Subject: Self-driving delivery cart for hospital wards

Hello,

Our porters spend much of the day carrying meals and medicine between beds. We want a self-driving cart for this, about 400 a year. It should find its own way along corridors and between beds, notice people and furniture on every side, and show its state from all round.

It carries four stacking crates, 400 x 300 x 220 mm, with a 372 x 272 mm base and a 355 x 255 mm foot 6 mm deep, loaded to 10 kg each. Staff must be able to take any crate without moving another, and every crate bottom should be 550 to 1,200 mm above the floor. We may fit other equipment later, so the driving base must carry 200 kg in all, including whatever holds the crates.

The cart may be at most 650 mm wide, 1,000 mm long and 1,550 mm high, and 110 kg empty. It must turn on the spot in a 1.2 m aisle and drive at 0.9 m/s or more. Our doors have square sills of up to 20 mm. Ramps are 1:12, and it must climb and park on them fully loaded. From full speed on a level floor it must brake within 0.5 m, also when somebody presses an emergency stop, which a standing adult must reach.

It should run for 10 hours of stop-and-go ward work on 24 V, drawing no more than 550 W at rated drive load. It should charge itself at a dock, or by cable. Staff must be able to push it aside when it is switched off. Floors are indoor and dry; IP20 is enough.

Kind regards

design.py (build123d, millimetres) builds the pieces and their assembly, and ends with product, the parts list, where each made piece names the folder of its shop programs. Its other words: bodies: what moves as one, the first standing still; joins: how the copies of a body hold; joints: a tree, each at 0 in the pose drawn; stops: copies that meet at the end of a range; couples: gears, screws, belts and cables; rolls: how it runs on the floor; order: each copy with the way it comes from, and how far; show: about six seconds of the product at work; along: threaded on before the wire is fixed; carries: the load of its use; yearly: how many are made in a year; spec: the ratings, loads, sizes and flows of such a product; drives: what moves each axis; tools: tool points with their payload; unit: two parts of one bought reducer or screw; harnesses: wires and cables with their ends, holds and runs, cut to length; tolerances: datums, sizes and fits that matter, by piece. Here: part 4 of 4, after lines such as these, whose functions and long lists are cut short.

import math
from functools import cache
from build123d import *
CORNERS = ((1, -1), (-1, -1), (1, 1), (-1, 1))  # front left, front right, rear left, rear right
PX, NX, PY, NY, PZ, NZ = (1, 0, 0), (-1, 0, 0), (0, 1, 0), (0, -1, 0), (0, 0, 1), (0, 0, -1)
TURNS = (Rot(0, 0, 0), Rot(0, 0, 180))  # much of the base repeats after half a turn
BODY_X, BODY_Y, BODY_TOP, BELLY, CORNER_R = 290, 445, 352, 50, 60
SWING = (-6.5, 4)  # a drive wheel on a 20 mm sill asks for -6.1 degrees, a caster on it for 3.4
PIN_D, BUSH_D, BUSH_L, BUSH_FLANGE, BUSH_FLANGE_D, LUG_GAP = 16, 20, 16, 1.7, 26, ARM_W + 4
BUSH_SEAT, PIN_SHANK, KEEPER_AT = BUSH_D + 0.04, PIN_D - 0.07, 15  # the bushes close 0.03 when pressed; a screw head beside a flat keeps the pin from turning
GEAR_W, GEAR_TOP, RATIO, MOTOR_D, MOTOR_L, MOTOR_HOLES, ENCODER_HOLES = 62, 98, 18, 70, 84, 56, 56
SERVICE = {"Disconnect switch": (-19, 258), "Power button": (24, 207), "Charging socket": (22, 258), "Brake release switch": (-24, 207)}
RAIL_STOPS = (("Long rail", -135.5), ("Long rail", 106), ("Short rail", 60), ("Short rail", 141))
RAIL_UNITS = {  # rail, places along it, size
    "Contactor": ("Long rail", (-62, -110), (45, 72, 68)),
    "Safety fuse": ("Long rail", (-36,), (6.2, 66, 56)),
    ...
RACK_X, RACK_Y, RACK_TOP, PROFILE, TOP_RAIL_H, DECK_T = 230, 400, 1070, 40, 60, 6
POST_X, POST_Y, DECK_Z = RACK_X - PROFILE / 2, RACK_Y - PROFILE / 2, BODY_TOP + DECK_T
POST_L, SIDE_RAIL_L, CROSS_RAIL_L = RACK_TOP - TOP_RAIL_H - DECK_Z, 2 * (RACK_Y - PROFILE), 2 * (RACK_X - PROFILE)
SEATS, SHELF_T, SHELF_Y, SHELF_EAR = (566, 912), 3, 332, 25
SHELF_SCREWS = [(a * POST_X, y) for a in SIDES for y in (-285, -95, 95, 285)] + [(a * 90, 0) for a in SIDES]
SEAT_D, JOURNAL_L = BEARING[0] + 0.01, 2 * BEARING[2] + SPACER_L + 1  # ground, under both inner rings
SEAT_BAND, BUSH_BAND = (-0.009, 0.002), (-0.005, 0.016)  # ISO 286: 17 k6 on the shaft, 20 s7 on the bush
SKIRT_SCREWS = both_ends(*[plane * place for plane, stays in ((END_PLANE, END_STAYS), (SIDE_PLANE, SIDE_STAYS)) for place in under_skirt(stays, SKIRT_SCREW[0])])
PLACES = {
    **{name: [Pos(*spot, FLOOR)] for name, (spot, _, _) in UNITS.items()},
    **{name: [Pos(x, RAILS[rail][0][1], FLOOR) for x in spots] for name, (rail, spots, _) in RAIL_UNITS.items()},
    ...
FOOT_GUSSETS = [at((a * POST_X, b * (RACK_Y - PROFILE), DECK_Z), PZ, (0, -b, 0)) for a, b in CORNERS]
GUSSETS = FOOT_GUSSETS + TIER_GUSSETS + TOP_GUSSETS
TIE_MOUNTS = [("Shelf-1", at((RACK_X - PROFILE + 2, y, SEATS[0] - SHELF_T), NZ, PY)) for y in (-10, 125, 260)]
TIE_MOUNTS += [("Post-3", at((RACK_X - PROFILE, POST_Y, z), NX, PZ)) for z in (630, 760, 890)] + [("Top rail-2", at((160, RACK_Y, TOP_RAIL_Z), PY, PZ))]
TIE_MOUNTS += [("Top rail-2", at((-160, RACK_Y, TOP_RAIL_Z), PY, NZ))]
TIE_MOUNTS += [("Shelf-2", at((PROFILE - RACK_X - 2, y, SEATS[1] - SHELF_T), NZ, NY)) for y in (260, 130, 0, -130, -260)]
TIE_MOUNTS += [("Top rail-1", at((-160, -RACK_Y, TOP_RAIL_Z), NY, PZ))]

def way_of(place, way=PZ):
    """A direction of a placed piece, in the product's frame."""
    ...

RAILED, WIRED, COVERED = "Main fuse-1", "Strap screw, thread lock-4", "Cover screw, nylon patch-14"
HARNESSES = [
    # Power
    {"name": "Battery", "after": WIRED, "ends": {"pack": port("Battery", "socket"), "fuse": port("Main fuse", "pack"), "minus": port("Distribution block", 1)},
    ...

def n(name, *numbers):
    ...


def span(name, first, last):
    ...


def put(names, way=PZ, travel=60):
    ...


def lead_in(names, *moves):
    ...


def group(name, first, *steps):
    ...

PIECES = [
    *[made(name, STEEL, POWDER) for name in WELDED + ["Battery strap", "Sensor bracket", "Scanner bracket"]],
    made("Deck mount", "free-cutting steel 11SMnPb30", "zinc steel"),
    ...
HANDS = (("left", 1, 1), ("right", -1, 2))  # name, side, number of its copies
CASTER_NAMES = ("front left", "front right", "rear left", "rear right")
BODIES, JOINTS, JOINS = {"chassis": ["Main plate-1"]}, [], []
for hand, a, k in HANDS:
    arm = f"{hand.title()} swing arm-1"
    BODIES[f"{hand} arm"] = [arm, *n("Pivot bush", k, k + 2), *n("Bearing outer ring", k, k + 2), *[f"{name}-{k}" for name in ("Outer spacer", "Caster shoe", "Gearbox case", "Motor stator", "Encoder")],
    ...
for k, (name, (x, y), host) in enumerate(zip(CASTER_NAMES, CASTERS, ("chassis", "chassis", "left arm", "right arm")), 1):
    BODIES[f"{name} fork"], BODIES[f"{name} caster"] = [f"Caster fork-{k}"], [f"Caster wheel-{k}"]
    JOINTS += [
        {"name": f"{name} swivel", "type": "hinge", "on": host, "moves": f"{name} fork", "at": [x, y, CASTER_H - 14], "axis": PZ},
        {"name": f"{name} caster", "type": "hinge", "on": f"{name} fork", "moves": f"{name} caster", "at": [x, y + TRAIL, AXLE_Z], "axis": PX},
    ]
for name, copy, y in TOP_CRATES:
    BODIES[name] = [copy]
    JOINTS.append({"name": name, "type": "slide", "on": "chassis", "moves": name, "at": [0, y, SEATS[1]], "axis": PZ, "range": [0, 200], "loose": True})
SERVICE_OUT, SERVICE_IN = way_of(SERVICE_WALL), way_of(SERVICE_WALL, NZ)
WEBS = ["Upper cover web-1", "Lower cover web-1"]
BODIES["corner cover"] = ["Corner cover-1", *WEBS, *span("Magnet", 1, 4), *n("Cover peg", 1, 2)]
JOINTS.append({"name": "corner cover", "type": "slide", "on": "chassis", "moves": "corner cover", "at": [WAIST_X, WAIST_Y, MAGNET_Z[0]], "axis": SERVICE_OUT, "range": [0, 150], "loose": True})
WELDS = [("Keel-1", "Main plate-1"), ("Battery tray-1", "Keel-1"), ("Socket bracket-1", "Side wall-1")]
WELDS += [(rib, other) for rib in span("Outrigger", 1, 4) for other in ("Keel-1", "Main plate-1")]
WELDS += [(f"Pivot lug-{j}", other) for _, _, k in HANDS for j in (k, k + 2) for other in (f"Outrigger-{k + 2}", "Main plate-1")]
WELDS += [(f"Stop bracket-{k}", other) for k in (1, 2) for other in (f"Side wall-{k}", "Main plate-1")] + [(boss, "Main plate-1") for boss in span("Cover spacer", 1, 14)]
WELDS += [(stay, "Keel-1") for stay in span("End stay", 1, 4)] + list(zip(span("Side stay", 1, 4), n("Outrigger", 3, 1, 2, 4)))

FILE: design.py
WELDS += [(wall, "Main plate-1") for wall in ("Front wall-1", "Rear wall-1", "Side wall-1", "Side wall-2")]
WELDS += [(other, wall) for wall in n("Side wall", 1, 2) for other in ("Front wall-1", "Rear wall-1", "Deck beam-1", "Deck beam-2")]
JOINS += [[*pair, "weld"] for pair in WELDS]
JOINS += [[f"{name} nut-{j}", f"{name}-{(j + 3) // 4}", "press"] for name in ("Sensor bracket", "Scanner bracket") for j in range(1, 9)]  # clinched: the sheet flows into their undercut
JOINS += [[copy, f"{rail}-1", "snap"] for name, (rail, spots, _) in RAIL_UNITS.items() for copy in span(name, 1, len(spots))]
JOINS += [[f"{name} light strip-{k}", f"{name} diffuser-{k}", "glue"] for name in ("End", "Side") for k in (1, 2)]  # by their own foam tape
JOINS += [[f"Cover peg-{k}", web, "glue"] for k, web in enumerate(WEBS, 1)]
JOINS += [[f"Magnet-{k}", WEBS[k > 2], "glue"] for k in range(1, 5)] + [[web, "Corner cover-1", "glue"] for web in WEBS]
JOINS += [[f"End cap-{j}", f"Top rail-{(j + 1) // 2}", "press"] for j in range(1, 5)]
JOINS += [["Battery mat-1", "Battery tray-1", "glue"]] + [[f"Strap pad-{k}", f"Battery strap-{k}", "glue"] for k in (1, 2)]  # the pads are self-adhesive
JOINS += [[f"Rail end stop-{k}", f"{rail}-1", "snap"] for k, (rail, _) in enumerate(RAIL_STOPS, 1)]
JOINS += [[f"Tie mount-{k}", host, "glue"] for k, (host, _) in enumerate(TIE_MOUNTS, 1)]  # self-adhesive
JOINS += [[f"Crate-{k}", "Shelf-1", "rests"] for k in (1, 2)]  # the lower crates come out too, 55 up and then sideways


def drive_steps(hand, a, k):
    out, inward = (a, 0, 0), (-a, 0, 0)
    return [
        group(f"{hand} shaft", f"Wheel shaft-{k}",
              put([f"Bearing inner ring-{k}", f"Bearing outer ring-{k}"], out, 70), put([f"Bearing spacer-{k}", f"Outer spacer-{k}"], out, 70),
              put([f"Bearing inner ring-{k + 2}", f"Bearing outer ring-{k + 2}"], out, 70), put(f"Key-{k + 2}", PZ, 20)),
        group(f"{hand} tyre", f"Wheel hub-{k}", {"put": [f"Wheel tread-{k}"], "in_place": "poured"}),  # injection moulded round the hub
        group(f"{hand} drive", f"{hand.title()} swing arm-1",
              put(f"Pivot bush-{k}", inward, 20), put(f"Pivot bush-{k + 2}", out, 20), put(f"@{hand} shaft", inward, 80),
              put([f"Gearbox {part}-{k}" for part in ("case", "output", "input")], inward, 80), put(span("Gearbox screw, thread lock", 4 * k - 3, 4 * k), out),
              put([f"Motor stator-{k}", f"Motor rotor-{k}"]), put(span("Motor screw, thread lock", 4 * k - 3, 4 * k), PZ, 130),
              put(f"Encoder-{k}"), put(span("Encoder screw", 2 * k - 1, 2 * k)),
              put(f"Support ring-{k}", out), put(f"Key-{k}", PZ, 20), put(f"@{hand} tyre", out), put(f"Hub washer-{k}", out), put(f"Hub screw, thread lock-{k}", out),
              put(f"Caster shoe-{k}"), put(span("Shoe screw, thread lock", 4 * k - 3, 4 * k))),
        lead_in(f"@{hand} drive", (0, 0, -300)),
        put(f"Pivot pin-{k}", out, 80), put(f"Keeper screw, thread lock-{k}", out, 20), put(f"Pivot washer-{k}", inward, 20), put(f"Pivot nut-{k}", inward, 20),
    ]


def sensor_steps(k):
    """The leads hang out of the keel's open end, and are plugged before the bracket shuts it."""
    out, inward, left, right = (way_of(TURNS[k - 1], way) for way in (NY, PY, PX, NX))
    aimed = [step for j, seat in enumerate(PLACES["Depth camera"], 1) for step in (put(f"Depth camera-{j}", way_of(seat)), put(span("Camera screw", 2 * j - 1, 2 * j), way_of(seat, NZ)))]
    cameras = [put("@cameras", out), put(n("Camera carrier screw", 1, 2), out), put(n("Camera carrier nut", 1, 2), inward)] if k == 1 else []
    return [
        *[group("cameras", "Camera carrier-1", *aimed)] * (k == 1),
        group(f"sensors {k}", f"Sensor bracket-{k}",
              put(span("Sensor bracket nut", 4 * k - 3, 4 * k - 2), right, 10), put(span("Sensor bracket nut", 4 * k - 1, 4 * k), left, 10),
              put(span("Ultrasonic sensor", 2 * k - 1, 2 * k), out), put(span("Barrel nut", 2 * k - 1, 2 * k), inward), *cameras),
        put(f"@sensors {k}", out, 80), put(span("Sensor bracket screw", 4 * k - 3, 4 * k - 2), left, 20), put(span("Sensor bracket screw", 4 * k - 1, 4 * k), right, 20),
    ]


def scanner_steps(k):
    scanner = PLACES["Safety scanner"][k - 1]
    return [
        group(f"scanner {k}", f"Scanner bracket-{k}",
              put(span("Scanner bracket nut", 4 * k - 3, 4 * k), way_of(scanner), 10), put([f"Safety scanner-{k}", f"Scanner window-{k}"], way_of(scanner)),
              put(span("Scanner screw", 4 * k - 3, 4 * k - 2), way_of(scanner, PX), 20), put(span("Scanner screw", 4 * k - 1, 4 * k), way_of(scanner, NX), 20)),
        put(f"@scanner {k}", way_of(scanner), 100), put(span("Scanner bracket screw", 4 * k - 3, 4 * k), way_of(scanner, NZ), 20),
    ]


def gusset_steps(first, last):
    """Each gusset with its screw into the post, and the one into its rail if it has one."""
    steps = []
    for j in range(first, last + 1):
        place = GUSSETS[j - 1]
        steps += [put(f"Gusset-{j}", way_of(place, PX), 30), put(f"Gusset screw-{j}", way_of(place, PX), 30)]
        if j > len(FOOT_GUSSETS):
            steps.append(lead_in(f"Gusset screw-{j + len(GUSSETS) - len(FOOT_GUSSETS)}", way_of(place, (0, 0, 45)), way_of(place, (0, 900, 0))))
    return steps


def tier_steps(k):
    shelf, nut = len(SHELF_SCREWS) * (k - 1), len(GUSSETS) + 4 * (k - 1)
    return [
        group(f"tier {k}", f"Cross rail-{k}",
              put(span("Shelf nut", shelf + 9, shelf + 10), PX, CROSS_RAIL_L),
              put(f"Side rail-{2 * k - 1}", PX), put(f"Cross rail screw-{2 * k - 1}", PX, 70), put(f"Side rail-{2 * k}", NX), put(f"Cross rail screw-{2 * k}", NX, 70),
              put(span("Shelf nut", shelf + 1, shelf + 8) + span("Gusset nut", nut + 1, nut + 4), PY, SIDE_RAIL_L)),
        put(f"@tier {k}", PZ, 600), *gusset_steps(4 * k + 1, 4 * k + 4),
        lead_in(f"Shelf-{k}", (0, 0, -80), (500, 0, 0)), put(span("Shelf screw", shelf + 1, shelf + 10), NZ, 30),
    ]


ORDER = [
    # The weldment; it is powder coated as a whole, with its threads and pivot bores masked
    {"put": ["Main plate-1"]}, group("keel", "Keel-1", put(["Battery tray-1", *span("End stay", 1, 4)], PZ, 120)), put("@keel", NZ), put(span("Cover spacer", 1, 14), PZ, 20),
    put(span("Outrigger", 1, 4), NZ, 120), put(n("Pivot lug", 1, 2), NZ, 120), put(n("Pivot lug", 3, 4), NZ, 120), put(span("Side stay", 1, 4), NZ),
    put(n("Side wall", 1, 2)), put(["Front wall-1", "Rear wall-1"], PZ, 180), put(n("Stop bracket", 1, 2), PZ, 180), put(n("Deck beam", 1, 2)), put("Socket bracket-1"),
    # Fittings on the bare chassis
    put(span("Deck mount", 1, 4)), *[lead_in(copy, (0, 0, -45), (0, -b * 70, 0), (0, 0, 150)) for copy, (_, b) in zip(span("Mount screw, thread lock", 1, 4), CORNERS)],
    put(n("Keel grommet", 1, 2), PZ, 20), put("Wall grommet-1", SERVICE_IN, 20), put("Wall grommet-2", SERVICE_OUT, 20),
    group("pads", "Pad carrier-1", put(n("Charging pad", 1, 2), NZ), put(span("Pad screw", 1, 4), NZ), put(span("Pad washer", 1, 4)), put(span("Pad nut", 1, 4)), put(n("Pad nut", 5, 6))),
    lead_in("@pads", (0, 0, 16), (0, -200, 0)), put(span("Carrier nut", 1, 4), PZ, 20), put(span("Carrier screw", 1, 4), NZ, 30),
    *scanner_steps(1), *scanner_steps(2),
    put([f"{name}-1" for name in SERVICE], SERVICE_OUT), *[lead_in(copy, (-26, -26, 0), (-40, 12, 0), (0, 0, 150)) for copy in n("Panel nut", 2, 4, 3, 1)],
    lead_in(n("Aerial socket", 1, 2) + ["Stop socket-1"], (0, 0, -45), (0, 70, 0), (0, 0, 150)), put(n("Aerial nut", 1, 2) + ["Socket nut-1"]),
    # Running gear
    put(span("Buffer", 1, 4), NZ, 60), put(n("Buffer nut", 1, 2), PZ, 200), lead_in(n("Buffer nut", 3, 4), (0, 0, 16), (0, -60, 0), (0, 0, 150)),
    *[step for hand in HANDS for step in drive_steps(*hand)],
    put(n("Caster packer", 1, 2), NZ), *[put([f"Caster {part}-{k}" for part in ("plate", "fork", "wheel")], NZ, 120) for k in range(1, 5)],
    put(span("Caster bolt", 1, 8) + span("Rear caster bolt, thread lock", 1, 8), NZ, 32), lead_in(span("Caster nut", 1, 8), (0, 0, 16), (0, 108, 0), (0, 0, 200)),
    # Electronics
    lead_in("Computer-1", (0, 0, 70), (-100, 0, 0), (0, 40, 0), (0, 0, 150)), lead_in("Router-1", (0, 0, 70), (0, 130, 0), (0, 0, 150)),
    lead_in("Speaker-1", (0, 0, 70), (-120, 0, 0), (0, 0, 150)), put(["Motor controller-1", "Converter-1", "Long rail-1", "Short rail-1"], PZ, 200),
    lead_in("Unit screw-9", (0, 0, 60), (0, 40, 0), (0, 0, 150)), put(span("Unit screw", 1, 8) + span("Unit screw", 10, 24), PZ, 200),
    *[lead_in(copy, (0, 0, 45), (0, -130, 0), (0, 0, 150)) for copy in n("Contactor", 1, 2) + ["Safety fuse-1", "Distribution block-1", "Fuse block-1", "Charge relay-1", "Charge diode-1", RAILED]],
    lead_in(n("Tie post", 6, 7), (0, 0, 45), (0, -60, 0), (0, 0, 150)), put(["Brake terminal-1", "Safety controller-1"], PZ, 200),
    lead_in(n("Rail end stop", 1, 2), (0, 0, 85), (0, -215, 0), (0, 0, 150)), put(n("Rail end stop", 3, 4), PZ, 200),
    put(span("Board spacer", 1, 6), PZ, 20), put("Interface board-1", PZ, 200), put(span("Board screw", 1, 6), PZ, 20),
    put(n("Tie post", 1, 2, 5), PZ, 200), lead_in(n("Tie post", 3, 4), (0, 0, 50), (0, 60, 0), (0, 0, 150)),
    put("Battery mat-1", PZ, 300), put("Battery-1", PZ, 300),
    *[step for k in (1, 2) for step in (group(f"strap {k}", f"Battery strap-{k}", put(f"Strap pad-{k}", NZ)), put(f"@strap {k}", PZ, 200))], put(span("Strap screw, thread lock", 1, 4), PZ, 20),
    *sensor_steps(1), *sensor_steps(2),
    # Covers and lights
    group("nose", "Front cover-1", put(n("Cover washer", 15, 16), NY), put("Sensor bezel-1", NY), put(n("Bezel screw", 1, 2), NY), put(n("Bezel nut", 1, 2), PY, 80)),
    put("Side cover-1", PX, 100), put("Side cover-2", NX, 100), put("@nose", NY, 100), put("Rear cover-1", PY, 100), put(span("Cover washer", 1, 14), PZ, 20),
    *[step for name, ways in (("End", (NY, PY)), ("Side", (PX, NX))) for k, way in enumerate(ways, 1) for step in (
        group(f"{name} light {k}", f"{name} diffuser-{k}", put(f"{name} light strip-{k}", NZ, 20)), put(f"@{name} light {k}", way, 80))],
    put(span("Cover screw, nylon patch", 1, 14), PZ, 20),
    *[put(copy, way_of(place), 20) for k, place in enumerate(SKIRT_SCREWS, 1) for copy in (f"Cover washer-{k + 16}", f"Skirt screw, nylon patch-{k}")],
    put(span("Shell cushion", 1, 4)), put("Top shell-1", PZ, 150),
    group("corner", "Corner cover-1", put(WEBS, SERVICE_IN), put(span("Magnet", 1, 4) + n("Cover peg", 1, 2), SERVICE_IN, 10)), put("@corner", SERVICE_OUT, 150),
    # The rack
    group("rack", "Deck plate-1",
          put(n("Aerial grommet", 1, 2) + ["Socket grommet-1"], PZ, 20), put(span("Post", 1, 4)), put(span("Post screw", 1, 4), NZ), put(span("Gusset nut", 1, 16), PZ, POST_L),
          *gusset_steps(1, 4), put(span("Foot screw", 1, 4), NZ), put(span("Foot nut", 1, 4), PZ, 20), *tier_steps(1), *tier_steps(2),
          put(n("Top rail", 1, 2)), put(span("Gusset nut", 25, 28) + span("Shelf nut", 21, 24), PX, 2 * RACK_X), put(span("Top rail screw", 1, 4), PZ, 90), *gusset_steps(13, 16),
          put(n("End cap", 1, 3), PX, 20), put(n("End cap", 2, 4), NX, 20),
          *[step for k in (1, 2) for step in (
              group(f"stop box {k}", [f"{name}-{k}" for name in ("Stop box", "Stop box lid", "Emergency stop button", "Reset button")],
                    put(f"Stop box bracket-{k}", NZ), put(n("Stop box screw", 2 * k - 1, 2 * k), NZ)),
              put(f"@stop box {k}"))],
          put(span("Shelf screw", 21, 24), PZ, 20), *[put(f"Tie mount-{k}", way_of(place), 20) for k, (_, place) in enumerate(TIE_MOUNTS, 1)]),
    put("@rack"), put(span("Deck washer", 1, 4)), put(span("Deck screw, thread lock", 1, 4)), put(n("Aerial", 1, 2), PZ, 45), put("Stop plug-1"),
    lead_in(n("Crate", 1, 2), (0, 0, 55), (500, 0, 0)), put(n("Crate", 3, 4), PZ, 250),
]

ROLL = 900
product = {
    "name": "Hospital delivery robot cart",
    "yearly": 400,
    "pieces": {name: piece for entry in PIECES for name, piece in entry.items()},
    "bodies": BODIES,
    "joins": JOINS,
    "joints": JOINTS,
    "stops": [{"joint": f"{hand} rocker", "at": end, "between": [copy, f"Buffer-{j}"]} for hand, _, k in HANDS for end, copy, j in zip(SWING, (f"{hand.title()} swing arm-1", f"Caster shoe-{k}"), (k, k + 2))],
    "couples": [{"follows": f"{hand} rotor", "drive": f"{hand} wheel", "ratio": a * RATIO, "between": [f"Gearbox input-{k}", f"Gearbox output-{k}"], "unit": True} for hand, a, k in HANDS],
    # It also steers, and turns on the spot, by running the drive wheels at different speeds
    "rolls": {"along": NY, "wheels": [[f"{hand} wheel", f"Wheel tread-{k}"] for hand, _, k in HANDS] + [[f"{name} caster", f"Caster wheel-{k}"] for k, name in enumerate(CASTER_NAMES, 1)]},
    # 0.64 N m x 18 x 0.9 at the wheel, held to 9 of the motor's 10 A; 3,000 rpm is 1,000 degrees a second, 1.09 m/s. With the ward load it takes a square 20 mm sill both ways at 0.3 m/s, but not creeping.
    # Each brake holds 0.8 x 18 = 14 N m at the wheel; the rated load on a 1:12 ramp asks for 7
    "drives": [{"joint": f"{hand} wheel", "by": [f"Motor stator-{k}", f"Motor rotor-{k}"], "rated": 9.3, "peak": 20, "speed": 1000, "brake": True} for hand, _, k in HANDS],
    # The ward load is 10 kg a crate; the deck takes what rack and crates leave of the base's 200 kg
    "tools": [{"on": f"Shelf-{k}", "at": [0, 0, z], "payload_kg": 20} for k, z in enumerate(SEATS, 1)] + [{"on": "Deck plate-1", "at": [0, 0, DECK_Z], "payload_kg": 133}],
    "carries": [{"on": [crate], "newtons": 100} for crate in span("Crate", 1, 4)] + [{"on": ["Deck plate-1"], "newtons": 1300}],
    "tolerances": {"Wheel shaft": {"features": [{"at": [0, SEAT_D / 2, JOURNAL_L / 2], "size": SEAT_BAND, "ra": 0.8}]},
                   "Pivot bush": {"features": [{"at": [0, BUSH_SEAT / 2, BUSH_L / 2], "size": BUSH_BAND}]}},
    "harnesses": HARNESSES,
    "order": ORDER,
    "show": [
        {"light": True, "seconds": 0.3},
        {"move": {"roll": ROLL}, "seconds": 2.2, "steady": True},
        {"move": {"front crate": 180}, "seconds": 0.8},
        {"move": {"front crate": 0}, "seconds": 0.7},
        {"move": {"roll": 0.8 * ROLL, **{f"{name} swivel": 180 for name in CASTER_NAMES}}, "seconds": 0.7, "steady": True},
        {"move": {"roll": 0}, "seconds": 1.6, "steady": True},
    ],
    "spec": {"size": [2 * BODY_X, 2 * BODY_Y, 1220], "grams": 98000, "volts": 24, "watts": 550, "ip": 20, "run_hours": 10},
}
